**Background**

We sell garden tools under our own brand and have them made under contract. Owners of small lawns ask for a robotic lawn mower that works inside a boundary wire and charges itself. It will be sold in several colour versions, at a price first-time buyers accept.

**Goals**

- Keep a lawn of up to 250 m² mown, including slopes of 30 %.
- Mow for one hour on a charge, from an 18 V battery at an average draw of 32 W.
- Cut at least 140 mm wide at a blade speed of 3,000 rpm.
- Let the owner set the cutting height without tools, from 25 mm or lower to 50 mm or higher, in steps of 5 mm or finer.
- Let the owner replace the battery with a screwdriver.
- Change the brand colours without new tooling.

**Constraints**

- Volume: 30,000 a year.
- Factory cost: at most 120 euros, without the station.
- Size: at most 500 mm long, 420 mm wide and 230 mm high, to pass under garden furniture.
- Mass: at most 9 kg, since owners carry it.
- Outdoors all season, in sun, rain and clippings; IP25.
- Safety to EN 50636-2-107. The blades stop within 2 s when the stop control is pressed or the mower is lifted. A push of 30 N anywhere on the stop control is enough.
- It docks nose first on our existing station. The station's two contact pins are 94 mm apart and 107 mm above the ground, need openings of at least 30 x 15 mm, and supply 24 V at 1.5 A.

The designer's answer:

**What the lawn asks of the wheels**

I size the drive at the brief's limit of 9 kg, or 88 N. A 30 % slope takes 25 N, and I allow a tenth of the weight on the ground, 8.5 N, for rolling in grass. With two driven wheels of 160 mm that is 17 N x 0.08 m = 1.35 N m each. I choose a drive rated at 1.4 N m with a peak of 2.7 N m. At 36 rpm the mower runs at 0.3 m/s.

The driven wheels go at the rear and two castors at the front. A single castor in the middle would be simpler, but it would flatten the grass just ahead of the blades. With the castors 204 mm apart, their 26 mm rollers trail at 89 to 115 mm from the centre line, outside a cutting circle of 80 mm radius. The drive wheels also run outside it. The price is an uncut strip: the body is 186 mm wide on each side, so 106 mm stays uncut along a wall.

A cast-iron weight of about 1.2 kg (170 cm³ x 7.2 g/cm³) sits almost above the castors' contact points, so nearly all of it loads them. They must stay loaded on a climb, because an unloaded castor reads as a lifted mower. Sand casting suits a plain block that nobody sees.

**Motors that miss the battery**

A battery behind the axle would take load off the castors, so it lies between the wheels, under the main board. An inline gearmotor on the axle is the obvious drive. But a 37 mm motor at axle height reaches down to 61.5 mm, the battery's housing reaches up to 66.5 mm, and the two would overlap sideways by about 16 mm before any gearbox is added. I therefore use an offset spur train, which puts the motor 74 mm ahead of the axle and 22 mm above it.

Three stages, 10:48, 11:50 and 11:41, give 81:1, so a motor at 2,900 rpm fits. The cost aim also favours this train: two clusters moulded in acetal, a brass pinion and one steel output gear, instead of a bought planetary gearbox. The last acetal pinion is the weak tooth. At 2.7 N m it carries 2.7 / 0.0256 = 105 N, which over 7.2 mm of width at module 1.25 and a form factor of 0.3 is about 39 MPa. That is why the motor current is limited to 1 A. Acetal yields near 65 MPa, less when warm, so the pinion still needs an endurance run.

The wheel's middle overhangs the outer bearing by 28 mm, and the bearings are 27 mm apart. If the whole mower rests on one wheel, the outer bearing takes 88 x 55 / 27 = 180 N; a landing gives more. Its housing therefore passes through the tub's wall, and four columns of the gear case bear on that wall. Case and motor plate are glass-filled PA6, which keeps the bearings and gear centres in place.

**One round hole for the cutter**

The blade motor must move up and down while the electronics stay dry. A swinging arm would need a bellows, which clippings fill. I put the motor in a smooth round cup that slides through one rubber wiper in the tub's floor. The motor drives the disc directly, because a belt or gearbox would add to a stack that already settles the height of the mower.

The dial turns a nut with a six-start thread of 36 mm lead, so the range of 20 to 55 mm takes 350°. Thirty-six flutes under a steel leaf give 1 mm a click. At the thread's mean radius of 45 mm the slope is 36 / (2π x 45) = 0.13. Friction of about 0.2 holds that, and the clicks guard against vibration. Cap and nut are acetal and run against filled PA6.

Three razor blades swing on a disc, so that they give way to a stone; a rigid bar would pass the blow to the shaft. Their tips run at π x 0.16 x 50 = 25 m/s. A shield rises and falls with them. Its sides come down 3 mm below the blades, but its front and rear stay 9 mm above them, so that grass enters upright and clippings leave. Ahead of it, a comb with gaps of at most 18 mm is there to keep feet out.

**A fixed lid, and how it feels a wall**

Many mowers have a floating shell with sensors that feel a collision. That means a second skin, suspension and more seals. The cost aim decides against it: the shell is the tub's lid, and the controller reads an obstacle from the wheel motors' current. At the threshold of 0.4 A, of which rolling takes 0.1 A, the mower pushes with roughly 20 N (0.3 x 2.7 / 0.08, twice), so it will move a light flowerpot before it turns away. A 30 % climb alone takes 0.5 A (1.35 / 2.7), so 0.4 A counts as an obstacle only where the slope, read by the tilt sensor, asks for less. A threshold 0.3 A above the climb's own current would need tyre friction of nearly 0.8 (25 + 20 N on 59 N), and the wheels would slip first. On such a climb only a hard knock, which the tilt sensor also feels, tells of an obstacle; to be tested. A soft one goes unnoticed: fascia and bumpers need mounts that give and contact switches behind them, which the model lacks. A 20 % climb already takes 0.38 A ((17 + 8.5) / 2 x 0.08 / 2.7), so thick grass may pass for an obstacle there; that needs a trial too.

Lifting is sensed separately. Each castor stem slides 7 mm, and a magnet on its top drops away from a Hall sensor that sits outside the stem's sealed cap. A sensor board in the nose, ahead of the blades, reads the boundary wire.

The stop button hinges ahead of its face, so that even a push on its front edge turns it. Its normally closed switch feeds the blade relay. At rest, the relay disconnects the blade motor and shorts it through 2.2 ohms, without help from the controller.

**Materials, seals and colours**

At 30,000 a year, moulds pay for nearly every housing. The tub is glass-filled PP, stiff and indifferent to water. The visible covers are ASA, which stands up to sun. The corner bumpers are unfilled PP, which bends in a knock. Outer PP parts need a UV-stabilised grade, not yet specified. Side panels and trim are separate pieces, so a new colour needs other pellets or paint and no new mould.

For IP25, a sponge gasket straddles the tub's rim and is squeezed 2 mm, a third of the 6 mm that lie over the rim. Bosses on the shell set that squeeze, not the torque of the thirteen screws. The axles have lip seals, the dial an O-ring, and a membrane vent lets the room breathe.

**Assembly, leads and service**

Each drive unit is built on the bench, lowered into the tub, pushed out through the wall and screwed from outside. The castors are hung from below; height unit, nose weight and boards follow from above. The blade motor's leads leave through an open slot in the cup, so they go in with their plugs on. Keypad and stop button are built into the shell aside, and their two leads lie in loops long enough to plug in before the lid closes. Shield, disc and battery come last, from below. The owner reaches the battery through a hatch with four screws and unplugs it there. The blades can be turned over when one edge is blunt.

**Check against the brief**

- Lawn of 250 m²: to be tested. An hour covers at most 0.3 x 0.16 x 3,600 = 173 m², so three runs, about nine hours with charging, could pass over the lawn twice. Whether they reach every spot depends on the steering.
- Slope of 30 %: torque not shown: 1.35 against 1.4 N m leaves 4 %, and the rolling drag is a guess. The motors' heating on a long climb must be measured. Grip is to be tested: on the climb about two thirds of the weight rests on the driven wheels, so the tyres need friction of about 0.5, which wet grass may not give; then deeper lugs are needed. There is no mechanical brake; shorted motors only slow a roll. Whether gear friction holds 1 N m a wheel (25 / 2 x 0.08) must be measured; if not, a brake has to be added.
- One hour at 18 V and 32 W: the battery holds 18 x 2.0 = 36 Wh, which is enough at that average. The blade motor alone gives 31 W at its rated torque, so thick grass will shorten the run. To be tested.
- Cutting width: met, 160 mm against 140. Blade speed: 3,000 rpm is rated at 18 V; near 15 V a loaded motor loses about 500 rpm, a miss until a faster winding is fitted and governed.
- Cutting height: met, 20 to 55 mm in 1 mm clicks against 25 to 50 in 5.
- Battery change: met, four screws and a plug.
- Colours: met, with separate panels and trim.
- Size: met, 443 x 372 x 206 mm against 500 x 420 x 230.
- Mass: met, 8.0 kg by estimate against 9, to be weighed.
- IP25: to be tested. The long gasket and the cup's wiper are the doubtful places.
- Blade stop within 2 s: estimated at 0.9 s once the relay drops, to be tested. A lift by the rear handle leaves the castors loaded, so there the tilt sensor on the main board has to notice it. It can't tell a lift from a 30 % slope until the rear wheels, 257 mm behind the castors' contact, are about 74 mm up (257 x sin 16.7°), or higher if the mower faces uphill, and until then the blades run on: a miss. Before release, the mower needs a sensor that stops the blades as soon as the rear wheels leave the ground, wherever it is gripped. The axles run in bearings fixed to the tub, so nothing moves there when the wheels lose their load. Still to be worked out is either a drive unit that drops a few millimetres when unloaded, with a seal at the tub's wall that follows it, or a feeler on the ground that grass and ruts neither hold up nor trip. The model still lacks this sensor.
- Stop force: estimated at 23 to 26 N at the front edge, the worst place, depending on the direction of the push; to be tested. That assumes 6.5 N from spring and switch together (26 x 10.7 / 43), still to be specified.
- EN 50636-2-107: to be tested. The shield's open front and rear rely on skirt and comb for the probe tests.
- Station: openings met. The openings are 32 x 16 mm at the face, 94 mm apart and 107 mm high, and the way behind them is at least 30 mm wide. The contact springs narrow its height to 12 mm at their mouth; if pins catch in a docking trial, the springs must sit further apart. Of the station's 36 W, the battery takes up to 21 x 1.2 = 25 W, which leaves 11 W for losses.
- Cost of 120 euros: not costed; quotes are needed. The fixed lid, collision sensing by motor current and the moulded gears serve it.
- 30,000 a year: the moulded, stamped and headed pieces suit it.

design.py (build123d, millimetres) builds the pieces and their assembly, and ends with product, the parts list, where each made piece names the folder of its shop programs. Its other words: bodies: what moves as one, the first standing still; joins: how the copies of a body hold; joints: a tree, each at 0 in the pose drawn; stops: copies that meet at the end of a range; couples: gears, screws, belts and cables; followers: pushed along until they touch; rolls: how it runs on the floor; springs: their two ends; cables: drawn only; order: each copy with the way it comes from, and how far; show: about six seconds of the product at work; along: threaded on before the wire is fixed; bends: pressed aside as the other moves; yearly: how many are made in a year; spec: the ratings, loads, sizes and flows of such a product; drives: what moves each axis; tools: tool points with their payload. Part 1 of 4:

FILE: design.py
"""Robotic lawn mower: two driven rear wheels, two castors, a razor disc on a screw lift.

The origin is on the floor under the blade axis, and the nose points to -y. Housings are drawn in that frame.
An outline is a list of corners (x, y) or (x, y, radius); a plain number stands for a circle of that diameter.
"""
import math
from functools import cache

from build123d import *


DRAFT = 0.6
WALL, HEAVY_WALL = 2.5, 3.2
SEAM = 0.4  # gap between two covers

# Thread-forming screws: clearance hole, pilot hole, boss, well for the head
BIG_HOLE, BIG_PILOT, BIG_BOSS, BIG_WELL = 4.6, 3.1, 8, 8.8
SMALL_HOLE, SMALL_PILOT, SMALL_BOSS, SMALL_WELL = 3.4, 2.3, 6.4, 7.2
SEAL_WASHER = 1  # under each head whose hole leads into the sealed room

# Hood: y, height on the centre line, inner and outer edge of the gloss step, and its rise
HOOD = [(-200, 125, 86, 98, 4), (-180, 134, 88, 100, 4), (-140, 149.5, 90, 104, 3.5), (-95, 163, 93, 107, 2.5), (-50, 173.5, 95, 110, 1.8), (0, 183, 96, 111, 1.4),
        (50, 188, 97, 112, 1.4), (90, 189, 97, 112, 1.4), (140, 186, 97, 111, 1.4), (190, 179, 96, 109, 1.6), (230, 171, 95, 107, 2), (270, 160, 94, 105, 2.4)]
HOOD_CROWN, HOOD_SHOULDER = 4.6, 8  # fall at the step's foot and at x = HOOD_HALF
HOOD_HALF = 142
SHELL_HEM_Z, BROW_Z = 103.6, 136
NOSE_AT_HEM = [(0, -182, 900), (86, -176.5), (97, -179), (118, -173, 24), (142, -150)]
NOSE_AT_BROW = [(0, -179, 900), (88, -172), (100, -174.5), (118, -168.5, 24), (142, -146)]
TAIL = [(190, 241), (136, 252, 60), (0, 257, 900)]
PANEL_SEAM = [(118, -190), (131.9, -126, 25), (135.9, -20, 400), (135.9, 270)]

# Side panel: y, shoulder crease (x, fall under the centre line), widest x, height of the lower edge
FLANK = [(-174, 108, 3, 112, 105), (-162, 122, 5, 129, 105), (-148, 134, 7, 144, 105), (-125, 139.5, 8, 151.5, 105), (-100, 143, 9, 156, 105),
         (-30, 149, 11, 163, 106), (15, 155, 13, 167, 112), (45, 163, 15.5, 171, 124), (70, 174, 18, 181, 129), (98, 179, 19, 186, 131), (160, 179, 17.5, 186, 141),
         (205, 175, 15.5, 183, 143), (238, 166, 13, 173, 146), (258, 156, 9, 161, 147)]
FLANK_TUCK, FLANK_TUCK_HEIGHT = 2.4, 11
PANEL_GATE_Y, PANEL_GATE = 130, (14, 1.4)

# Console: the raised middle of the hood, as two outlines and a crown
CONSOLE_FOOT_Z, CONSOLE_HEAD_Z = 155, 204
CONSOLE_FOOT = [(76, -106.5, 28), (100, 40, 150), (81, 218, 18)]
CONSOLE_HEAD = [(49, -30, 12), (60, 40, 150), (42, 189, 10)]
CONSOLE_TOP = [(-115, 168), (-62, 185), (-35, 192), (0, 197), (30, 199.2), (70, 199.8), (110, 199), (146, 196), (190, 189), (225, 182)]
CONSOLE_EDGE = [(69.5, -91, 24), (73, -10, 200), (72.5, 80, 300), (67, 150, 300), (60, 200, 12)]
TRIM_OPENING, TRIM_END = [(58.5, -64, 18), (61.5, 60)], 44
DIAL_PANEL, DIAL_PANEL_DEPTH = [(50, -55, 2), (52, 54, 2)], 0.5
TRIM_SCREWS = [(32, -70, 164), (64.5, 18, 178)]  # x, y, height of the seat
CONSOLE_SCREWS, CONSOLE_SEAT = [(48, 62, 183), (52, 126, 182), (53, 172, 177)], 2

# Skirt: outlines at its crease and at the top of its chamfer
SKIRT_Z, CREASE_Z, CHAMFER_Z = 40, 93, 103
SKIRT = [(70, -188), (176, -170, 46), (169, -20)]
CHAMFER_TOP = [(70, -188), (148, -160, 44), (163.5, -20)]
BUMPER_END, BUMPER_SLANT = (160, -32), 40  # the tip of its rear end, which slants forward from there
BUMPER_SEAM = [(107, SKIRT_Z), (95, CREASE_Z)]
SKIRT_RIBS = [(82, 101), (70, 118), (58, 132)]  # height, inner end
SKIRT_RIB_END = -148
FASCIA_Y, BEZEL_Y = -186.5, -181.5
BEZEL_FACE = [(69.5, 94.5), (64, 119, 2), (0, 122, 1000)]
BEZEL_RIM = [(82, 94), (76, 129.5, 15), (0, 133, 1200)]
COMB_ARCH = [(97, SKIRT_Z - 1), (84, 66, 3)]
SLOT_X, SLOT_Z, SLOT_SIZE, SLOT_CHAMFER = 47, 107, (32, 16), 0.8
COMB_BARS = [10, 30.5, 50.5, 68.5, 86]
COMB_SCREWS = [(44, 61), (77, 70)]
COMB_Y, COMB_RAIL, COMB_RAIL_Z, COMB_TIP_Z = -173, 4.4, (59, 74), 28
APRON_HALF, APRON_Z, APRON_Y, APRON_GUSSETS = 88, 56, (-166.8, -163.8), [0, 30.5, 62, 86]  # the comb's bars bear on it
FASCIA_SCREW, FASCIA_RESTS = (93.5, -170.5), [(12, 114), (18, 84)]

# Tub: the centre line of its rim, which rises toward the rear
RIM = [(76, -165, 60), (103, -160, 22), (130.3, -126, 25), (134.5, -20, 400), (134.5, 240, 13), (90, 240, 10), (66, 222, 15)]
RIM_Z, RIM_RISE, RIM_HALF = 128, 0.04, 1.5
NOSE_Y, SIDE_X, LOBE_Y = RIM[0][1], RIM[4][0], RIM[4][1]
FLOOR = 3
DECK_Z, BAY_Z, TAIL_DECK_Z = 78, 42, 134  # undersides
DECK_TOP = DECK_Z + FLOOR
BAY_FRONT = [(30, 92), (62, 70)]
WING = [(83, -160), (87, -175.3, 2), (112, -173.3, 20), (143.5, -149, 28), (152.5, -95, 200), (159.5, -30, 200), (164.5, 70, 4)]
WING_WALL = [(143.5, -132, 100), (150, -95, 104), (157, -30, 107), (161.5, 54, 122)]  # x, y, top
FENDER_Y = 226
SHELL_SCREWS = [(142.7, -78), (146, -30), (150, 38)]
TAIL_SCREWS = [(146, 240), (48, 238)]
CORNER_SCREW, NOSE_SCREW = (121, -153.5, 102), (-14, -156, 120)  # x, y, height of the seat
PANEL_SCREWS = [(139.5, -62, 148), (141.5, 85, 166), (160, 85, 162), (141.5, 226, 153)]  # x, y, top of the ear
BUMPER_SCREWS = [(108, -167.5), (133, -142), (145, -119), (148, -58)]
TAB_Z, TAB_HALF, TAB_RIB = DECK_Z - 0.5, 8, (2.2, 6, 16)  # top of the tabs under the wing; a rib's thickness, and its depth at the screw and at the skirt
DECK_RIBS = [0, 24, 72]
CONTACT_SCREW, CONTACT_Y = (22, 11), -173  # from the middle of a slot
CHARGE_LEAD, CHARGE_LEAD_HOLE = (6, 100), 16  # the lead's plug passes the hole
TERMINAL = 0.6  # thickness of a ring terminal
SWITCH_X, SWITCH_Z, SWITCH_HOLE = 107, 86, 20
SNAP_GRIP = 2 * RIM_HALF - 0.35  # the wall that a snap-in part takes
HANDLE_Z = 76
VENT_Z = 58
# The gasket's heights count from the plane of the rim
GASKET_HALF, GASKET_FOOT, GASKET_TOP, GASKET_WEB, GASKET_SQUEEZE = 4.5, -6, 4, 6, 2
TUB_EDGE, SHELL_EDGE, SHELL_EAR = GASKET_TOP - GASKET_WEB, GASKET_TOP - GASKET_SQUEEZE, GASKET_TOP + 0.3
WEIGHT = (53, -128, -72)  # half width, front, rear
WEIGHT_LEDGE, WEIGHT_HEIGHT = 24, 32
WEIGHT_SCREWS = [(-49, -115.5), (49, -115.5), (-42, -71)]

# Battery bay and hatch
BATTERY, BATTERY_Y, BATTERY_LEAD = (94, 68, 22), 158, (-32, 19)
BATTERY_PLUG, BATTERY_PLUG_AT = (15, 34, 9.6), (BATTERY_LEAD[0], 141, BAY_Z + BATTERY[2] + WALL)
HATCH_SCREW, HATCH_SIZE, HATCH_SEAL = (35, 42), (118, 100), 2
HATCH_RIM, HATCH_RIBS, HATCH_RIB_PITCH = 6, 5, 24

# Boards
BOARD = 1.6
MAIN_BOARD, MAIN_BOARD_AT = (210, 96), (0, 150, 130)
FLOATING_HOLES, FLOATING_HOLE = [(100, -42), (-100, -42), (100, 22), (-100, 22)], 4.3  # over the motor plates, whose places scatter
MAIN_BOARD_HOLES = [*FLOATING_HOLES, (0, -20), (0, 28)]
NOSE_BOARD_AT = (0, -146, 125.5)
NOSE_BOARD = [(99, -9, 8), (114, 9, 1)]
NOSE_BOARD_TAB = (-33, -15, 19)
NOSE_BOARD_HOLES = [(95, 2), (-95, 2), (14, -3), (-52, -3)]
KEYPAD, KEYPAD_AT = (70, 46), (0, 102, 197)
SPRUE_BOSS, SPRUE_Y = 9, 69
KEY_XS, KEY_Y, LAMP_Y = [-22.5, -7.5, 7.5, 22.5], 7, -7
KEYPAD_BOARD, KEYPAD_BOARD_Z = (62, 38), 185.8  # the keys end 0.1 under the foil
KEYPAD_BOARD_HOLES = [(26, -14), (-26, -14), (0, -1)]
INLINE_PLUG, INLINE_PLUG_AT = (11, 34, 9.6), (-106, 4, DECK_TOP)
HALL_BOARD, HALL_HOLE_X, HALL_SENSOR_Y, MAGNET = (26, 18), 9, -6.5, (8, 5)
# Sockets: the middle of the pin row on its board, pins, pitch and height
VH, XH, PH = (3.96, 10.9), (2.5, 7), (2, 6)
SOCKETS = {"battery": (-88, -38, 3, *VH), "switch": (-86, 39, 2, *VH), "charge": (-43, -42, 2, *XH), "right lift": (-62, -42, 3, *PH), "blade": (-24, -39, 2, *VH),
           "blade speed": (-4, -42, 3, *PH), "right drive": (14, -42, 6, *XH), "left drive": (37, -42, 6, *XH), "nose": (59, -42, 4, *PH), "left lift": (82, -42, 3, *PH),
           "stop": (18, 42, 2, *PH), "keypad": (44, 42, 10, *PH), "service": (70, 42, 4, *PH)}
NOSE_SOCKET, KEYPAD_SOCKET, HALL_SOCKET = (-24, 11, 4, *PH), (0, 15, 10, *PH), (0, 2.4, 3, *PH)

# Height unit. Heights on the cup count from the blade plane.
CUT_LOW, CUT_HEIGHT, CUT_HIGH = 20, 40, 55
LIFT_LEAD, LIFT_STARTS, LIFT_FLANKS = 36, 6, (0.85, 2.2)  # a click of the cap is 1 mm; half widths of a thread's crest and root
CUP_R, CREST_R, KEY_R = 44.1, 46.6, 50
CUP_FLOOR, CUP_KEYS, CUP_TOP, THREAD_FROM = 17, (64, 69), 114, 72
TOWER_R, TOWER_TOP, TOWER_BOSS_R, TOWER_SCREW_R, TOWER_FOOT = 69, 124, 61.5, 58, 5
NUT_FLANGE_R, NUT_FLANGE, NUT_HEIGHT = 56.5, 3, 9
CAP_FLANGE, NUT_KEY = 2, (54.2, 6)  # a key's inner radius and width
RING_Z = TOWER_TOP + NUT_FLANGE + CAP_FLANGE + 0.3
WIPER_R, WIPER_Z, WIPER_HEEL, WIPER_LIP_R, WIPER_SQUEEZE = 50, DECK_TOP - 5.6, (46.8, 4.4), 42.7, 0.7  # its seat, inner radius and height of its heel, free lip
CAP_R, CAP_TOP, CAP_FLUTES, CAP_HEX = 52.4, 173, 36, 26.5
HEX_TOP = CAP_TOP + 10
CLICK_ANGLE, CLICK_SCREW_R = 110, 62
RING_WINDOW, RING_WINDOW_AT = (58.5, 64.5, 13), 80  # inner and outer radius, half angle
DIAL_D, DIAL_Z, DIAL_TOP, DIAL_NOTCHES, DIAL_STEM = 68, 192, 206, 6, 35
DIAL_WELL, DIAL_WELL_Z, DIAL_SEAL_Z = 86, DIAL_Z - 1, 184
DIAL_POINTER, CUT_STEP = 60, 5
STOP_SIZE, STOP_AT, STOP_TILT, STOP_TRAVEL = (88, 50, 11), (0, 146, 189.5), -9, 2.5
STOP_LEAF_HALF, STOP_LEAF, STOP_PIN_Y = 36, 2.7, -15.5  # the hinge leaf's half width and thickness, and the place of its pins on the button
STOP_SPRING_Y, STOP_SPRING_Z, STOP_SPRING, STOP_SPRING_D, STOP_SPRING_WIRE = 172, 183, 11, 8, 0.7
STOP_TONGUE, STOP_UP_Z = STOP_SIZE[1] - 2.4, 184.2
STOP_SWITCH_AT, STOP_SWITCH_HOLE, STOP_PLUNGER, STOP_SWITCH_TRAVEL = (22, 175, 183), 12, (7, 6), 2.5

# Cutter
CUT_R, PIVOT_R, BLADE = 80, 55, (35, 18, 0.6)
DISC_R, DISC_Z, HUB_Z, HUB_SCREW_R = 68, 1.1, 6, 11.5
SHIELD_R, SHIELD_HEM, SHIELD_SCREW_R = 86, -3, 32
SHIELD_MOUTH = [(24, SHIELD_HEM), (40, 9), (100, 9)]  # y and height of the hem, from the side guards to the open front and rear
BLADE_MOTOR_SCREW_R, BLADE_MOTOR_PILOT, BLADE_SHAFT, SHAFT_SEAL = 14.5, (17.5, 4.5), 22, (5, 10, 4)
BLADE_MOTOR_Z = CUP_FLOOR + 10
MOTOR_SCREW_Z = BLADE_MOTOR_Z - 4.5
LEAD_SLOT = 6

# Drive. The gear train lies on a line that rises from the axle toward the motor
AXLE_Y, WHEEL_D, WHEEL_WIDTH, WHEEL_X = 156, 160, 32, 141
AXLE_Z = WHEEL_D / 2
RIM_R, LUGS, SPOKES, WHEEL_HUB, WHEEL_RING = 70, 14, 5, 17, 88
STAGES = [(0.7, 10, 48), (0.8, 11, 50), (1.25, 11, 41)]  # module, teeth of pinion and wheel
SHIFT, BACKLASH = 0.35, 0.12
SPANS = [m * (small + large) / 2 for m, small, large in STAGES]
SECOND_PIN, FIRST_PIN, MOTOR_AT = SPANS[2], SPANS[2] + SPANS[1], sum(SPANS)
TRAIN_RISE = 16.5
PLATE_X, CASE_X, CASE_FACE = 98.5, 101.5, 131
FIRST_GEAR_X, SECOND_GEAR_X, OUTPUT_GEAR_X = 104.5, 111, 117.4
INNER_BEARING_X, OUTER_BEARING_X, LIP_SEAL_X, CASE_NOSE = 99, 126, 135.4, 140
CASE_SCREWS = [(-26, 22), (-26, -22), (44, 27), (44, -27)]  # along the train, across it
DRIVE_MOTOR_SCREW, DRIVE_SHAFT, SHAFT_FLAT = 12.5, 3.17, 0.4
# Each bearing 6001 is pressed on one ring and slides on the other, so that no press goes through its balls
PLATE_SEAT_R, INNER_JOURNAL = 13.92, 11.98
CASE_SEAT_R, OUTER_JOURNAL = 14.03, 12.01
SEAL_TRACK, SEAL_LEAD_IN = 11.94, (10.6, 1.4)  # the outer bearing clears the track; the cone's small end and length
CASE_SEAL = 1.95  # the gap for an O-ring of 2.5
AXLE_SEAT, AXLE_FLATS, GEAR_SEAT, GEAR_FLATS = 10, 8.4, 15, 13

# Castors
CASTOR, TRAIL, ROLLER_D, ROLLER_WIDTH, CASTOR_DROP = (102, -119), 18, 62, 26, 7
STEM_D, STEM_Z, STEM_TOP, TUBE_TOP, BUSH_FLANGE, BUSH_R = 8, 65, 111, 98, 1.5, 8
TUBE_R, TUBE_FILLET = 8.3, 5
FORK_HALF, ROLLER_PIN = 14, 6
SENSOR_CAP_TOP, SENSOR_CAP_SCREW, SENSOR_BOARD_AT, SENSOR_SHELF = 119, 20.5, (0, 25, 114.3), 35

# Frames for features that are pulled across: outlines in (y, z) and in (x, z)
ALONG_X = Plane.YZ
FORWARD = Plane.XZ


# ---------------------------------------------------------------- outlines and features

def both(half):
    """A symmetric outline from its half on +x."""
    return [*half, *[(-p[0], *p[1:]) for p in reversed(half) if p[0]]]


def pair(spots):
    """Each spot and its mirror image."""
    return [(side * x, *rest) for x, *rest in spots for side in (1, -1)]


def either_side(xs):
    """Each x and its mirror image; 0 stands once."""
    return sorted({*xs, *[-x for x in xs]})


def block(x0, y0, x1, y1, r=0):
    return [(x0, y0, r), (x1, y0, r), (x1, y1, r), (x0, y1, r)]


def centred(size, r=0, more=0):
    return block(-size[0] / 2 - more, -size[1] / 2 - more, size[0] / 2 + more, size[1] / 2 + more, r)


def strip(a, b, width):
    """The outline of a rib from a to b."""
    a, b = Vector(*a[:2]), Vector(*b[:2])
    side = (b - a).normalized().cross(Vector(0, 0, width / 2))
    return [(p.X, p.Y) for p in (a + side, b + side, b - side, a - side)]


def polar(r, angle):
    return r * math.cos(math.radians(angle)), r * math.sin(math.radians(angle))


def hexagon(across, r=1):
    return [(*polar(across / math.sqrt(3), 60 * k), r) for k in range(6)]


def turns(corners):
    """Each corner with its radius and the directions in which the outline comes and goes."""
    points = [Vector(*c[:2]) for c in corners]
    for k, c in enumerate(corners):
        yield points[k], c[2] if len(c) > 2 else 0, (points[k] - points[k - 1]).normalized(), (points[(k + 1) % len(points)] - points[k]).normalized()


def grown(corners, by):
    """The outline offset outward."""
    hand = math.copysign(1, sum(a[0] * b[1] - a[1] * b[0] for a, b in zip(corners, [*corners[1:], corners[0]])))
    out = []
    for point, r, come, go in turns(corners):
        point = point + (come + go).cross(Vector(0, 0, hand)) * (by / (1 + come.dot(go)))
        out.append((point.X, point.Y, max(r + by * hand * math.copysign(1, come.cross(go).Z), 0.1) if r else 0))
    return out


def outline(corners, z=0):
    """The lines and arcs of an outline, at height z."""
    arcs = []
    for point, r, come, go in turns(corners):
        point, half = point + Vector(0, 0, z), math.radians(come.get_angle(go)) / 2
        arcs.append((point - come * r * math.tan(half), point + (go - come).normalized() * r * (1 / math.cos(half) - 1), point + go * r * math.tan(half)) if r else (point,))
    edges = []
    for this, following in zip(arcs, [*arcs[1:], arcs[0]]):
        edges += [Edge.make_three_point_arc(*this)] if len(this) == 3 else []
        edges.append(Edge.make_line(this[-1], following[0]))
    return edges


def sketch(corners):
    return Face(Wire(outline(corners)))


def drafted(shape, z0, z1, draft=DRAFT, true_at=None):
    """An outline extruded from z0 to z1. It narrows on the way, and has its stated size at z0 or at true_at."""
    slope = math.tan(math.radians(draft)) * math.copysign(1, z1 - z0)
    low, high = sorted((z0, z1))
    by = [slope * ((z0 if true_at is None else true_at) - z) for z in (low, high)]
    if not isinstance(shape, list):
        base = Plane.XY.offset(low)
        return Solid.make_cone(shape / 2 + by[0], shape / 2 + by[1], high - low, base) if draft else Solid.make_cylinder(shape / 2, high - low, base)
    if not draft:
        return Solid.extrude(Face(Wire(outline(shape, low))), (0, 0, high - low))
    lower, upper = outline(grown(shape, by[0]), low), outline(grown(shape, by[1]), high)
    faces = [Face(Wire(lower)), Face(Wire(upper))]
    for a, b in zip(lower, upper):
        if a.geom_type == GeomType.LINE:
            faces.append(Face(Wire.make_polygon([a @ 0, a @ 1, b @ 1, b @ 0])))
        else:
            faces.append(Face.revolve(Edge.make_line(a @ 0, b @ 0), math.degrees(a.length / a.radius), Axis(a.arc_center, (a @ 0 - a.arc_center).cross(a % 0))))
    return Solid(Shell(faces))


def blended(*levels):
    """A ruled loft through (outline, height) levels."""
    return Solid.make_loft([Wire(outline(corners, z)) for corners, z in levels], ruled=True)


def spun(profile):
    """A profile of (radius, height) corners revolved about z."""
    return Solid.revolve(Plane.XZ * sketch(profile), 360, Axis.Z)


def across(profile, half=300):
    """A side profile of (y, z) corners extruded right across the mower."""
    return ALONG_X * drafted(profile, -half, half, 0)


def pad(shape, z0, z1, draft=DRAFT, on=Plane.XY, true_at=None):
    add(on * drafted(shape, z0, z1, draft, true_at))


def pocket(shape, z0, z1, draft=DRAFT, on=Plane.XY, true_at=None):
    add(on * drafted(shape, z0, z1, draft, true_at), mode=Mode.SUBTRACT)


def drill(d, z0, z1, on=Plane.XY):
    pocket(d, z0, z1, 0, on)


def pilot_hole(d, mouth, bottom):
    """A cored hole for a thread-forming screw. It has its stated size half way down."""
    return drafted(d, mouth, bottom, true_at=(mouth + bottom) / 2)


def cut(solids):
    add(solids, mode=Mode.SUBTRACT)


def keep(solid):
    add(solid, mode=Mode.INTERSECT)


def post(floor, top, boss=SMALL_BOSS, pilot=SMALL_PILOT, depth=9):
    """A tall screw post on a floor whose underside is at floor: its outside, and the core under it with the pilot hole."""
    neck = top - depth - 2
    outside = spun([(0, floor + 1), (boss / 2 + 1.4 + (neck - floor) / 90, floor + 1), (boss / 2 + 1.4, neck - 1), (boss / 2 + 0.1, neck + 2), (boss / 2, top), (0, top)])
    return outside, [drafted(boss - 1.2, neck - 1, floor - 1, -DRAFT), pilot_hole(pilot, top + 1, top - depth)]


def read(rows, y):
    """The row of a table at y, on smooth curves that don't overshoot."""
    k = max(0, min(sum(r[0] <= y for r in rows) - 1, len(rows) - 2))
    rate = lambda j, i: (rows[j + 1][i] - rows[j][i]) / (rows[j + 1][0] - rows[j][0])

    def slope(j, i):
        p, q = rate(max(j - 1, 0), i), rate(min(j, len(rows) - 2), i)
        return 2 * p * q / (p + q) if p * q > 0 else 0

    h = rows[k + 1][0] - rows[k][0]
    t = (y - rows[k][0]) / h
    return [(1 + 2 * t) * (1 - t) ** 2 * rows[k][i] + t * (1 - t) ** 2 * h * slope(k, i) + t * t * (3 - 2 * t) * rows[k + 1][i] + t * t * (t - 1) * h * slope(k + 1, i) for i in range(1, len(rows[0]))]


def steepness(rows, y, column=0):
    """How much thicker a wall is when it is measured in the section at y."""
    return math.hypot(1, (read(rows, y + 4)[column] - read(rows, y - 4)[column]) / 8)


def rim_z(y):
    return RIM_Z + RIM_RISE * (y - NOSE_Y)


def over_rim(by):
    """All that lies above the plane of the tub's rim, raised by so much."""
    return across([(-300, rim_z(-300) + by), (300, rim_z(300) + by), (300, 300), (-300, 300)])


def wall_x(z, outside=True):
    """Where the side wall of the drive bay stands at height z."""
    return SIDE_X + (RIM_HALF - 0.4 if outside else -RIM_HALF) - (RIM_Z - z) * math.tan(math.radians(DRAFT))


def on_train(along, side=0):
    """The (y, z) of a point on the gear train."""
    dy, dz = polar(1, TRAIN_RISE)
    return AXLE_Y - along * dy + side * dz, AXLE_Z + along * dz + side * dy


# ---------------------------------------------------------------- the skin

def crown(a, top, b):
    """A shallow parabola from a through top to b."""
    return Edge.make_bezier(a, Vector(top) * 2 - (a + b) / 2, b)


@cache
def hood(under=0.0):
    """The top of the shell as a solid, lowered by a wall."""
    sections = []
    for y in range(HOOD[0][0], HOOD[-1][0] + 1, 47):
        z, foot, top, rise = read(HOOD, y)
        z, step = z - under * steepness(HOOD, y), HOOD_CROWN - rise
        at = lambda x, fall: Vector(x, y, z - fall)
        edges = [crown(at(-foot, HOOD_CROWN), at(0, 0), at(foot, HOOD_CROWN))]
        for s in (1, -1):
            edges += [Edge.make_line(at(s * foot, HOOD_CROWN), at(s * top, step)),
                      crown(at(s * top, step), at(s * (top + HOOD_HALF) / 2, (step + HOOD_SHOULDER) / 2 - 0.7), at(s * HOOD_HALF, HOOD_SHOULDER)),
                      Edge.make_line(at(s * HOOD_HALF, HOOD_SHOULDER), (s * HOOD_HALF, y, CREASE_Z))]
        sections.append(Wire([*edges, Edge.make_line((-HOOD_HALF, y, CREASE_Z), (HOOD_HALF, y, CREASE_Z))]))
    return Solid.make_loft(sections)


@cache
def nose(inside=0.0):
    """All that lies behind the leaning front wall of the shell."""
    levels = []
    for z in (CREASE_Z - 3, BROW_Z + 27):
        t = (z - SHELL_HEM_Z) / (BROW_Z - SHELL_HEM_Z)
        front = [tuple(a + t * (b - a) for a, b in zip(p, q)) for p, q in zip(NOSE_AT_HEM, NOSE_AT_BROW)]
        levels.append((grown(both([*front, (150, -100), (150, -60)]), -inside), z))
    return blended(*levels).fuse(drafted(block(-200, -110, 200, 300), 80, 220, 0))


def tail(inside=0.0):
    """All that lies ahead of the rear wall."""
    return drafted(grown(both([(200, -250), *TAIL]), -inside), 80, 220, 4, true_at=rim_z(LOBE_Y))


def flank_section(y, inside):
    """The side panel at y: its inner edge, shoulder crease, widest line and lower edge, as (x, z)."""
    shoulder, fall, wide, hem = read(FLANK, y)
    crease = read(HOOD, y)[0] - fall
    top = crease - inside * (steepness(HOOD, y) + 0.05)
    shoulder -= inside * (steepness(FLANK, y) - 0.15)
    wide -= inside * steepness(FLANK, y, 2) * 1.45
    inner = min(shoulder - 20, 120)
    return [(inner, top + (shoulder - inner) * 0.27), (shoulder, top), (wide, min(hem + FLANK_TUCK_HEIGHT, (crease + hem) / 2)), (wide + (0.2 if inside else -FLANK_TUCK), hem - 1)]


def lengthwise(section):
    """A smooth loft through the (x, z) corners that section(y) gives, from end to end of the side panel."""
    steps = 26
    ys = [FLANK[0][0] + (FLANK[-1][0] - FLANK[0][0]) * (k / steps - math.sin(2 * math.pi * k / steps) / 14) for k in range(steps + 1)]
    return Solid.make_loft([Wire.make_polygon([(x, y, z) for x, z in section(y)]) for y in ys])


@cache
def flank(inside):
    """The room under the side panel, up to the middle of its wall."""
    def section(y):
        points = flank_section(y, inside)
        inner = points[0][0] + 1
        return [(inner, points[0][1] - 0.3), *points[1:3], (points[2][0] - 1.2, points[3][1] + 0.8), (inner, points[3][1] + 0.8)]
    return lengthwise(section)


@cache
def console(inside=0.0):
    """The raised middle of the hood as a solid, less a wall."""
    sections = []
    for y in range(CONSOLE_TOP[0][0], CONSOLE_TOP[-1][0] + 1, 34):
        z = read(CONSOLE_TOP, y)[0] - inside * steepness(CONSOLE_TOP, y)
        left, right = Vector(-110, y, z - 10), Vector(110, y, z - 10)
        sections.append(Wire([crown(left, (0, y, z), right), *Wire.make_polygon([right, (110, y, 140), (-110, y, 140), left], close=False).edges()]))
    sides = blended((grown(both(CONSOLE_FOOT), -0.6 * inside), CONSOLE_FOOT_Z - 0.8 * inside), (grown(both(CONSOLE_HEAD), -0.6 * inside), CONSOLE_HEAD_Z - 0.8 * inside))
    return (sides & Solid.make_loft(sections)).solid()


@cache
def skirt(inside=0.0):
    """The left corner of the skirt (+x) as a solid, less a wall; with a wall, it is open above and below."""
    close = lambda half: [*half, (half[0][0], half[-1][1])]
    crease, top = grown(close(SKIRT), -inside), grown(close(CHAMFER_TOP), -0.6 * inside)
    levels = [(grown(crease, -1.2), SKIRT_Z - 20), (crease, CREASE_Z - 0.7 * inside), (top, CHAMFER_Z - 0.9 * inside), (top, CHAMFER_Z + 20)]
    return blended(*levels[:4 if inside else 3])


def beside_seam(by):
    """All that lies outboard of the slanted seam between fascia and bumper."""
    (x0, z0), (x1, z1) = BUMPER_SEAM
    x = lambda z: x0 + (x1 - x0) * (z - z0) / (z1 - z0) + by
    return FORWARD * drafted([(x(10), 10), (250, 10), (250, 140), (x(140), 140)], -100, 250, 0)


@cache
def fascia_skin(inside=0.0):
    """The middle of the skirt with the bezel on it, as a solid that is open to the rear."""
    def level(z, back, bevel, seam):
        return both([(70, FASCIA_Y + back + inside, 40), (bevel, FASCIA_Y + back + 4.2 + inside), (seam + 2, FASCIA_Y + back + 2 + (seam - 95) / 7 + inside), (seam + 2, -160 + inside)]), z
    levels = [level(SKIRT_Z - inside, 0.9, 96, BUMPER_SEAM[0][0]), level(CREASE_Z - inside / 3, 0, 87, BUMPER_SEAM[1][0]), level(CHAMFER_Z - inside / 3, 6.5, 84.5, 93)]
    deeper = lambda half, by: both([(half[0][0], half[0][1] - by), *half[1:]])
    face, rim = grown(deeper(BEZEL_FACE, inside / 2), -inside / 5), grown(deeper(BEZEL_RIM, 2 * inside), -inside)
    bezel = FORWARD * blended((face, -FASCIA_Y - 0.4 - inside), (rim, -BEZEL_Y - inside * 0.9), (grown(rim, 0.3), 170 - inside))
    return blended(*levels).fuse(bezel)


# ---------------------------------------------------------------- covers

def stop_frame(pressed=0.0):
    return Location(STOP_AT, (STOP_TILT, 0, 0)) * Location((0, STOP_PIN_Y, 0), (-pressed, 0, 0)) * Pos(0, -STOP_PIN_Y)


def stop_pivot():
    return tuple((stop_frame() * Pos(0, STOP_PIN_Y)).position)


def tail_pad_z(y):
    return rim_z(y) - 4


def nose_screws():
    return [*pair([CORNER_SCREW]), NOSE_SCREW]


def over_hem(front=0.0, rear=0.0):
    """All that lies above the shell's lower edge, which steps up from the nose to the gasket."""
    edge = SHELL_EDGE + rear
    return across([(-300, SHELL_HEM_Z + front), (-153 - front, SHELL_HEM_Z + front), (-148 - front, rim_z(-148) + edge), (300, rim_z(300) + edge), (300, 300), (-300, 300)])


@cache
def make_shell():
    """The grey hood, which is also the lid of the tub: its edge presses into the gasket."""
    edge, ear = SHELL_EDGE, SHELL_EAR
    seats = pair(TRIM_SCREWS + CONSOLE_SCREWS)
    kx, ky, kz = KEYPAD_AT
    with BuildPart() as shell:
        add(hood())
        for bound in (nose(), tail(), drafted(both(PANEL_SEAM), 90, 210, true_at=rim_z(0) + edge), over_hem()):
            keep(bound)
        with Locations((kx, ky)):
            pad(centred(KEYPAD, 5), kz, 186, -2)
        pad(2 * CAP_R + 12, CAP_TOP + 5.5, 168, -2)  # headroom for the height cap
        # The sealed room, the pockets ahead of it and behind it, and the way for the gasket
        room = drafted(grown(both(RIM), -1.1), 100, 200, true_at=rim_z(0) + edge) & hood(HEAVY_WALL)
        front = drafted(both([(127, -195), (127, -133.9, 0.6), (103.8, -161.3, 23), (76, -166.4, 60)]), 100, 160, true_at=rim_z(NOSE_Y)) & hood(HEAVY_WALL) & nose(WALL) & drafted(grown(both(PANEL_SEAM), -WALL), 90, 210, true_at=rim_z(0))
        rear = drafted(both([(65.6, 223.4, 14), (89.4, 241.4, 11), (127, 241.4, 12), (133.2, 235, 1), (133.2, 270)]), 130, 200, true_at=rim_z(LOBE_Y)) & hood(HEAVY_WALL) & tail(WALL)
        cut([*room.solids(), *front.solids(), *rear.solids()])
        way = drafted(grown(both(RIM), GASKET_HALF + 0.6), 100, 160, true_at=RIM_Z)
        cut([*way.cut(over_rim(edge)).solids()])
        cut(way.cut(over_rim(ear), drafted(grown(both(RIM), 1.9), 170, 90, true_at=rim_z(0))).solids())
        cut(FORWARD * drafted(grown(both(BEZEL_RIM), 0.3 + SEAM), 190, 170.5, 0))
        pocket(2 * CAP_R + 7, 160, CAP_TOP + 3)
        with Locations((kx, ky)):
            pocket(centred(KEYPAD, 3, -2.1), kz - 2.2, 178, -2)
        # A hollow boss under the console takes the sprue, so that the foil's seat stays flat
        with Locations((0, SPRUE_Y)):
            pad(SPRUE_BOSS, kz, 187, -2)
            pocket(SPRUE_BOSS - 4.4, kz - 2.2, 178, -2)
        # Collar for the dial and its O-ring
        pad(DIAL_STEM + 8.8, CAP_TOP + 3, DIAL_WELL_Z - 2.6)
        drill(DIAL_STEM + 0.6, CAP_TOP, DIAL_TOP)
        drill(DIAL_STEM + 4.3, DIAL_SEAL_Z, DIAL_TOP)
        # Keypad: keys, lamps and the bosses of its board
        with Locations((kx, ky)):
            with Locations(*KEYPAD_BOARD_HOLES):
                pad(SMALL_BOSS - 0.8, kz - 1, KEYPAD_BOARD_Z + BOARD)
                cut(pilot_hole(SMALL_PILOT, KEYPAD_BOARD_Z, kz - 1.2))
            cut([*[Pos(x, KEY_Y) * drafted(12, kz - 3, kz + 1, 0) for x in KEY_XS], *[Pos(x, LAMP_Y) * drafted(3.5, kz - 3, kz + 1, 0) for x in KEY_XS]])
        # Seats for the bosses of trim and console
        add([Pos(x, y) * drafted(SMALL_BOSS + 4.6, z - CONSOLE_SEAT, z + 12, -DRAFT) & hood(WALL / 2) for x, y, z in seats])
        cut([Pos(x, y) * tool for x, y, z in seats for tool in (drafted(SMALL_BOSS + 0.6, z, z + 15, -DRAFT), drafted(SMALL_HOLE, z - 4, z + 1, 0))])
        # Stop button: cradles, spring seat, and the level seat of its switch
        _, sy, sz = stop_pivot()
        cradles = pair([(STOP_LEAF_HALF + 1.9, sy)])
        with Locations(*cradles):
            pad(centred((2.8, 8)), sz, sz - 8, -DRAFT)
            cut(ALONG_X * Pos(0, sz) * drafted(4.3, -3, 3, 0))
        with Locations((0, STOP_SPRING_Y)):
            add(spun([(0, STOP_SPRING_Z - 2), (5, STOP_SPRING_Z - 2), (4.9, STOP_SPRING_Z), (3.1, STOP_SPRING_Z), (2.9, STOP_SPRING_Z + 2), (0, STOP_SPRING_Z + 2)]))
            pocket(3, STOP_SPRING_Z - 6, STOP_SPRING_Z)
        reach, drop = polar(STOP_TONGUE - STOP_PIN_Y, STOP_TILT - STOP_TRAVEL)
        add(drafted(block(-12, sy + reach - 6.5, 12, sy + reach + 0.5), sz + drop - 2, sz).cut(stop_frame(STOP_TRAVEL) * drafted(200, 0, 30, 0)).solids())
        bx, by, bz = STOP_SWITCH_AT
        with Locations((bx, by)):
            pad(STOP_SWITCH_HOLE + 7, bz, bz - 4, -DRAFT)
            pocket(STOP_SWITCH_HOLE + 3, bz - SNAP_GRIP, bz - 9, -DRAFT)
            drill(STOP_SWITCH_HOLE, bz - 4, bz + 1)
        # Ears and bosses for the screws of chassis and side panels
        bosses, holes = [], []
        for x, y in pair(SHELL_SCREWS + TAIL_SCREWS[:1]):
            foot = tail_pad_z(y) if y > AXLE_Y else rim_z(y) - 8
            top, wall = max(rim_z(y) + ear + WALL, foot + 14), math.copysign(min(SIDE_X, SIDE_X + (y + 20) / 25), x)
            low, tip = rim_z(y) + ear, x + math.copysign(4.2, x)
            bosses += [Pos(x, y) * drafted(BIG_BOSS, low + 1, foot), drafted(block(min(tip, wall), y - 6, max(tip, wall), y + 6, 0.8), low, low + WALL)]
            bosses += [Pos(x, y) * drafted(BIG_BOSS, low + 1, top)] * (top > low + WALL + 0.1)
            bosses += [drafted(strip((wall, y + dy), (x, y + dy), 1.8), low + 1, low + WALL + rise) for dy, rise in ((-4.6, 5), (0, 5), (4.6, 5))]
            holes.append(Pos(x, y) * pilot_hole(BIG_PILOT, foot - 1, foot + 12))
        for x, y in pair(TAIL_SCREWS[1:]):
            bosses.append(Pos(x, y) * drafted(BIG_BOSS - 0.8, tail_pad_z(y), 175, -DRAFT) & hood(WALL / 2))
            holes.append(Pos(x, y) * pilot_hole(BIG_PILOT, tail_pad_z(y) - 1, 164))
        for x, y, z in nose_screws():
            bosses.append(Pos(x, y) * drafted(BIG_BOSS - 0.8, z, 150, -DRAFT) & hood(WALL / 2))
            holes += [Pos(x, y) * pilot_hole(BIG_PILOT, z - 1, z + 11), Pos(x, y) * drafted(BIG_PILOT - 0.2, z + 10, 150, 0.5) & hood(HEAVY_WALL)]
        for x, y, z in pair([CORNER_SCREW]):
            bosses.append(drafted(strip((x, y), (x + math.copysign(3.2, x), y - 0.7), BIG_BOSS - 1.2), z + 0.5, 150, -DRAFT) & hood(WALL / 2))
        for x, y, z in pair(PANEL_SCREWS):
            side, low = math.copysign(1, x), rim_z(y) + ear
            bosses.append(Pos(x, y) * drafted(SMALL_WELL + 5, low, z))
            if abs(x) < HOOD_HALF:
                bosses.append(drafted(strip((x - 3 * side, y), (x - 6.6 * side, y), 9), low, z - 0.5))
            else:  # the outboard ear stands on a web, and two gussets inside take its moment to the hood
                bosses.append(drafted(strip((side * HOOD_HALF, y), (x, y), 2.8), low, z - 0.5))
                gusset = FORWARD * drafted([(side * (SIDE_X - 0.5), low + 4), (side * (SIDE_X - 0.5), 200), (side * (SIDE_X - 48), 200)], -y - 8, -y + 8, 0) & hood(WALL / 2)
                bosses += [gusset & drafted(block(-200, y + dy - 0.8, 200, y + dy + 0.8), low, 200, -DRAFT) for dy in (-4, 4)]
            holes += [Pos(x, y) * drafted(SMALL_WELL, z - WALL, low - 1, -DRAFT), Pos(x, y) * drafted(SMALL_HOLE, z - 4, z + 1, 0)]
        add(bosses)
        cut(holes)
    return shell.part


@cache
def make_left_panel():
    """The orange cover over the left flank and wheel."""
    with BuildPart() as panel:
        add(lengthwise(lambda y: [*flank_section(y, 0), *flank_section(y, WALL)[::-1]]))
        add(flank(WALL / 2).cut(tail(WALL)).solids())
        keep(tail())
        # A flat land on the widest line, on which the gate is trimmed
        ends = [(y, flank_section(y, 0)[2][1] - 0.2) for y in (PANEL_GATE_Y - PANEL_GATE[0] / 2 - 0.5, PANEL_GATE_Y + PANEL_GATE[0] / 2 + 0.5)]
        widest = flank_section(PANEL_GATE_Y, 0)[2][0]
        pad(strip(*ends, PANEL_GATE[1] + 0.4), widest + 0.02, widest - 1, -30, on=ALONG_X)
        add([Pos(x, y) * drafted(SMALL_BOSS, z, z + 25, -DRAFT) & flank(WALL / 2) for x, y, z in PANEL_SCREWS])
        (x, y, z), (_, _, low) = PANEL_SCREWS[1:3]  # a rib through the two middle bosses carries a lift on the hem
        add([drafted(block(start, y - 0.7, end, y + 0.7), foot, 190, -DRAFT) & flank(WALL / 2) for start, end, foot in ((x, 190, z + 0.2), (PANEL_SCREWS[2][0], 190, low + 0.2))])
        cut([Pos(x, y) * pilot_hole(SMALL_PILOT, z - 1, z + 7.8) for x, y, z in PANEL_SCREWS])
        pocket(grown(both(PANEL_SEAM), SEAM), 90, 210, true_at=rim_z(0) + SHELL_EDGE + 0.5)
    return panel.part


def make_right_panel():
    return mirror(make_left_panel(), Plane.YZ)


def dial_angle(height):
    """How far the dial is turned at a cutting height."""
    return 360 * (CUT_HEIGHT - height) / LIFT_LEAD


def trim_zone(more=0.0):
    """The U that the silver trim takes from the console."""
    outer = drafted(block(-120, -130, 120, TRIM_END + more), 150, 210, 0)
    return outer.cut(drafted(grown(both(TRIM_OPENING), -more), 149, 211, 0)).solid()


@cache
def console_cover():
    """The console as one thin cover that stands on the hood."""
    with BuildPart() as cover:
        add(console())
        keep(drafted(both(CONSOLE_EDGE), 150, 210, 1, true_at=180))
        cut(drafted(both(DIAL_PANEL), 175, 205, -3, true_at=190).cut(Pos(0, 0, -DIAL_PANEL_DEPTH) * console()).solids())
        pocket(DIAL_WELL, DIAL_WELL_Z, DIAL_TOP, -20)
        cut(console(WALL - 0.3).cut(drafted(DIAL_WELL + 3, DIAL_WELL_Z - 2.2, DIAL_TOP, -20)).solids())
        cut(hood(-0.15))
    return cover.part


def cover_bosses(screws):
    add([Pos(x, y) * drafted(SMALL_BOSS - 0.2, z, z + 22, -DRAFT) & console(1.1) for x, y, z in pair(screws)])
    cut([Pos(x, y) * pilot_hole(SMALL_PILOT, z - 1, z + 7.8) for x, y, z in pair(screws)])


@cache
def make_trim():
    with BuildPart() as trim:
        add(console_cover())
        keep(trim_zone())
        cover_bosses(TRIM_SCREWS)
    return trim.part


@cache
def make_console():
    """The dark insert round dial, keypad and stop button."""
    length = STOP_SIZE[1]
    with BuildPart() as insert:
        add(console_cover())
        cut(trim_zone(SEAM))
        drill(DIAL_STEM + 1, DIAL_Z - 5, DIAL_Z + 1)
        tick = drafted(block(DIAL_D / 2 + 1.5, -0.4, DIAL_D / 2 + 4.5, 0.4), DIAL_WELL_Z - 0.4, DIAL_Z, -10)  # one for each cutting height
        cut([Rot(0, 0, DIAL_POINTER + dial_angle(height)) * tick for height in range(CUT_LOW, CUT_HIGH + 1, CUT_STEP)])
        pad(block(-10, STOP_AT[1] + length - 4.8, 10, STOP_AT[1] + length - 1.8), STOP_UP_Z, STOP_UP_Z + 3, -DRAFT)  # the stop button rests against it
        with Locations(KEYPAD_AT[:2]):
            pocket(centred(KEYPAD, 5, SEAM), 185, 205, 0)
        pocket(block(-STOP_SIZE[0] / 2 - 0.7, STOP_AT[1] - 6.7, STOP_SIZE[0] / 2 + 0.7, STOP_AT[1] + length - 4.6, 5), 180, 205, 0)
        cover_bosses(CONSOLE_SCREWS)
    return insert.part


def behind_bumper():
    """All that lies behind the slanted end of the left bumper."""
    (x, y), (dx, dy) = BUMPER_END, polar(60, BUMPER_SLANT - 90)
    return drafted([(x, y), (x + dx, y + dy), (x + dx, y + 40), (x, y + 38)], 10, 140, 0)


@cache
def make_left_bumper():
    with BuildPart() as bumper:
        add(skirt())
        for z, start in SKIRT_RIBS:
            line = [*SKIRT, (SKIRT[0][0], SKIRT[-1][1])]
            lean = -1.2 * (CREASE_Z - z) / (CREASE_Z - SKIRT_Z + 20)
            bead = blended((grown(line, lean - 0.5), z - 3), (grown(line, lean + 1.1), z), (grown(line, lean - 0.5), z + 1.6))
            (x0, y0), (x1, y1, _) = SKIRT[:2]
            front = y0 + (y1 - y0) * (start - 3 - x0) / (x1 - x0) - lean  # the rib runs out into the skirt's front
            add(bead & drafted([(start - 9, front), (190, front + 1), (190, SKIRT_RIB_END - 4), (start - 9, SKIRT_RIB_END + 10)], z - 5, z + 5, 0))
        cut(skirt(HEAVY_WALL))
        # Ribbed tabs under the tub's wing; the first is a shelf that runs into the front corner
        rib, shallow, deep = TAB_RIB
        for k, (x, y) in enumerate(BUMPER_SCREWS):
            start, end = x - 5.5, SKIRT[1][0] + 6
            along = lambda y0, y1, depth: ALONG_X * drafted(block(y0, TAB_Z - depth, y1, TAB_Z, 0.5), start, end, -DRAFT, true_at=x)
            taper = FORWARD * drafted([(start - 1, TAB_Z + 2), (start - 1, TAB_Z - shallow), (end - 12, TAB_Z - deep), (end + 1, TAB_Z - deep), (end + 1, TAB_Z + 2)], 0, 200, 0)
            ribs = [along(y0, y0 + rib, deep + 1) & taper for y0 in (y + TAB_HALF - rib, y - TAB_HALF)[:2 if k else 1]]
            add([piece & skirt(WALL / 2) for piece in (along(y - TAB_HALF - (0 if k else 12), y + TAB_HALF, WALL), *ribs)])
        with Locations(*BUMPER_SCREWS):
            drill(BIG_HOLE + 0.4, TAB_Z - 4, TAB_Z + 1)
        keep(beside_seam(SEAM / 2))
        keep(ALONG_X * drafted(block(-250, SKIRT_Z, BUMPER_END[1], 130), 60, 200, 1, true_at=140))
        cut(behind_bumper())
    return bumper.part


def make_right_bumper():
    return mirror(make_left_bumper(), Plane.YZ)


def fascia_screw_holes():
    return [Pos(x, y) * drafted(BIG_HOLE, TAB_Z - 4, TAB_Z + 1, 0) for x, y in pair([FASCIA_SCREW])]


@cache
def make_fascia():
    """The middle of the skirt, with the bezel and the two charging slots."""
    with BuildPart() as fascia:
        add(fascia_skin())
        cut(fascia_skin(WALL))
        cut(across([(-177.6, 0), (-100, 0), (-100, 150), (-176.5, 150), (-176.5, CHAMFER_Z + 1), (-177.6, CHAMFER_Z + 1)]))
        cut([beside_seam(-SEAM / 2), beside_seam(-SEAM / 2).mirror(Plane.YZ)])
        pocket(both(COMB_ARCH), 170, 195, -1, on=FORWARD, true_at=-FASCIA_Y)
        for x in (SLOT_X, -SLOT_X):
            with Locations((x, 0, SLOT_Z)):
                pocket(centred(SLOT_SIZE, SLOT_SIZE[1] / 2 - 0.4), -FASCIA_Y + 1, -FASCIA_Y - 5, 3, on=FORWARD)
                pocket(centred(SLOT_SIZE, SLOT_SIZE[1] / 2 - 0.4 + SLOT_CHAMFER, SLOT_CHAMFER), -FASCIA_Y, -FASCIA_Y - 1.8, 45, on=FORWARD, true_at=-FASCIA_Y - 0.4)
        for x, y in pair([FASCIA_SCREW]):  # tabs under the tub's wing, screwed from below
            add(FORWARD * drafted(block(x - 4.5, TAB_Z - FLOOR, x + 4.5, TAB_Z, 0.5), -y - 5, -FASCIA_Y, -DRAFT, true_at=-y) & fascia_skin(WALL / 2))
        cut(fascia_screw_holes())
        for x, z in pair(FASCIA_RESTS):  # they pass a knock on the fascia to the tub's leaning wall
            with Locations((x, 0, z)):
                pad(6.6, -FASCIA_Y - 2, -NOSE_Y + RIM_HALF + 0.15 + (RIM_Z - z) * math.tan(math.radians(DRAFT)), on=FORWARD)
                pocket(3.8, -NOSE_Y, -FASCIA_Y - WALL - 0.5, on=FORWARD)
    return fascia.part


# ---------------------------------------------------------------- chassis

def over_parting(by=0.0):
    """All that lies above the tub's wings and its rear deck."""
    return across([(-300, DECK_Z + by), (71, DECK_Z + by), (76, 127 + by), (FENDER_Y - 4, TAIL_DECK_Z + by), (300, TAIL_DECK_Z + by), (300, 300), (-300, 300)])


def contact_screws():
    dx, dz = CONTACT_SCREW
    return [(x + sx * dx, SLOT_Z + sz * dz) for x in (SLOT_X, -SLOT_X) for sz in (1, -1) for sx in (1, -1)]


def sensor_cap_screws():
    return [(x + s * SENSOR_CAP_SCREW, y) for x, y in pair([CASTOR]) for s in (1, -1)]


def hatch_screws():
    return [(x, BATTERY_Y + s * y) for x, y in pair([HATCH_SCREW]) for s in (1, -1)]


def on_board(at, holes):
    return [(at[0] + x, at[1] + y) for x, y in holes]


def tub_side_holes():
    """The bores through the left wall of the drive bay: the axle's, then those of the gear case's screws."""
    return [ALONG_X * Pos(*on_train(*spot)) * drafted(d, SIDE_X - 4, SIDE_X + 2.2, 0) for spot, d in [((0, 0), 34), *[(s, BIG_HOLE) for s in CASE_SCREWS]]]


def tub_rear_holes():
    """The bores for main switch, service socket and vent."""
    spots = [(SWITCH_X, SWITCH_Z, SWITCH_HOLE, LOBE_Y), (-SWITCH_X, SWITCH_Z, SWITCH_HOLE, LOBE_Y), (0, VENT_Z, 6, RIM[-1][1])]
    return [FORWARD * Pos(x, z) * drafted(d, -y - 2.2, -y + 4, 0) for x, z, d, y in spots]


def tub_front_holes():
    """The bores for the charging lead and for the screws of the comb."""
    bore = FORWARD * Pos(*CHARGE_LEAD) * drafted(CHARGE_LEAD_HOLE, -NOSE_Y - 3, -NOSE_Y + 3, 0)
    return [bore, *[FORWARD * Pos(x, z) * pilot_hole(BIG_PILOT, -COMB_Y + 1, -NOSE_Y - 2) for x, z in pair(COMB_SCREWS)]]
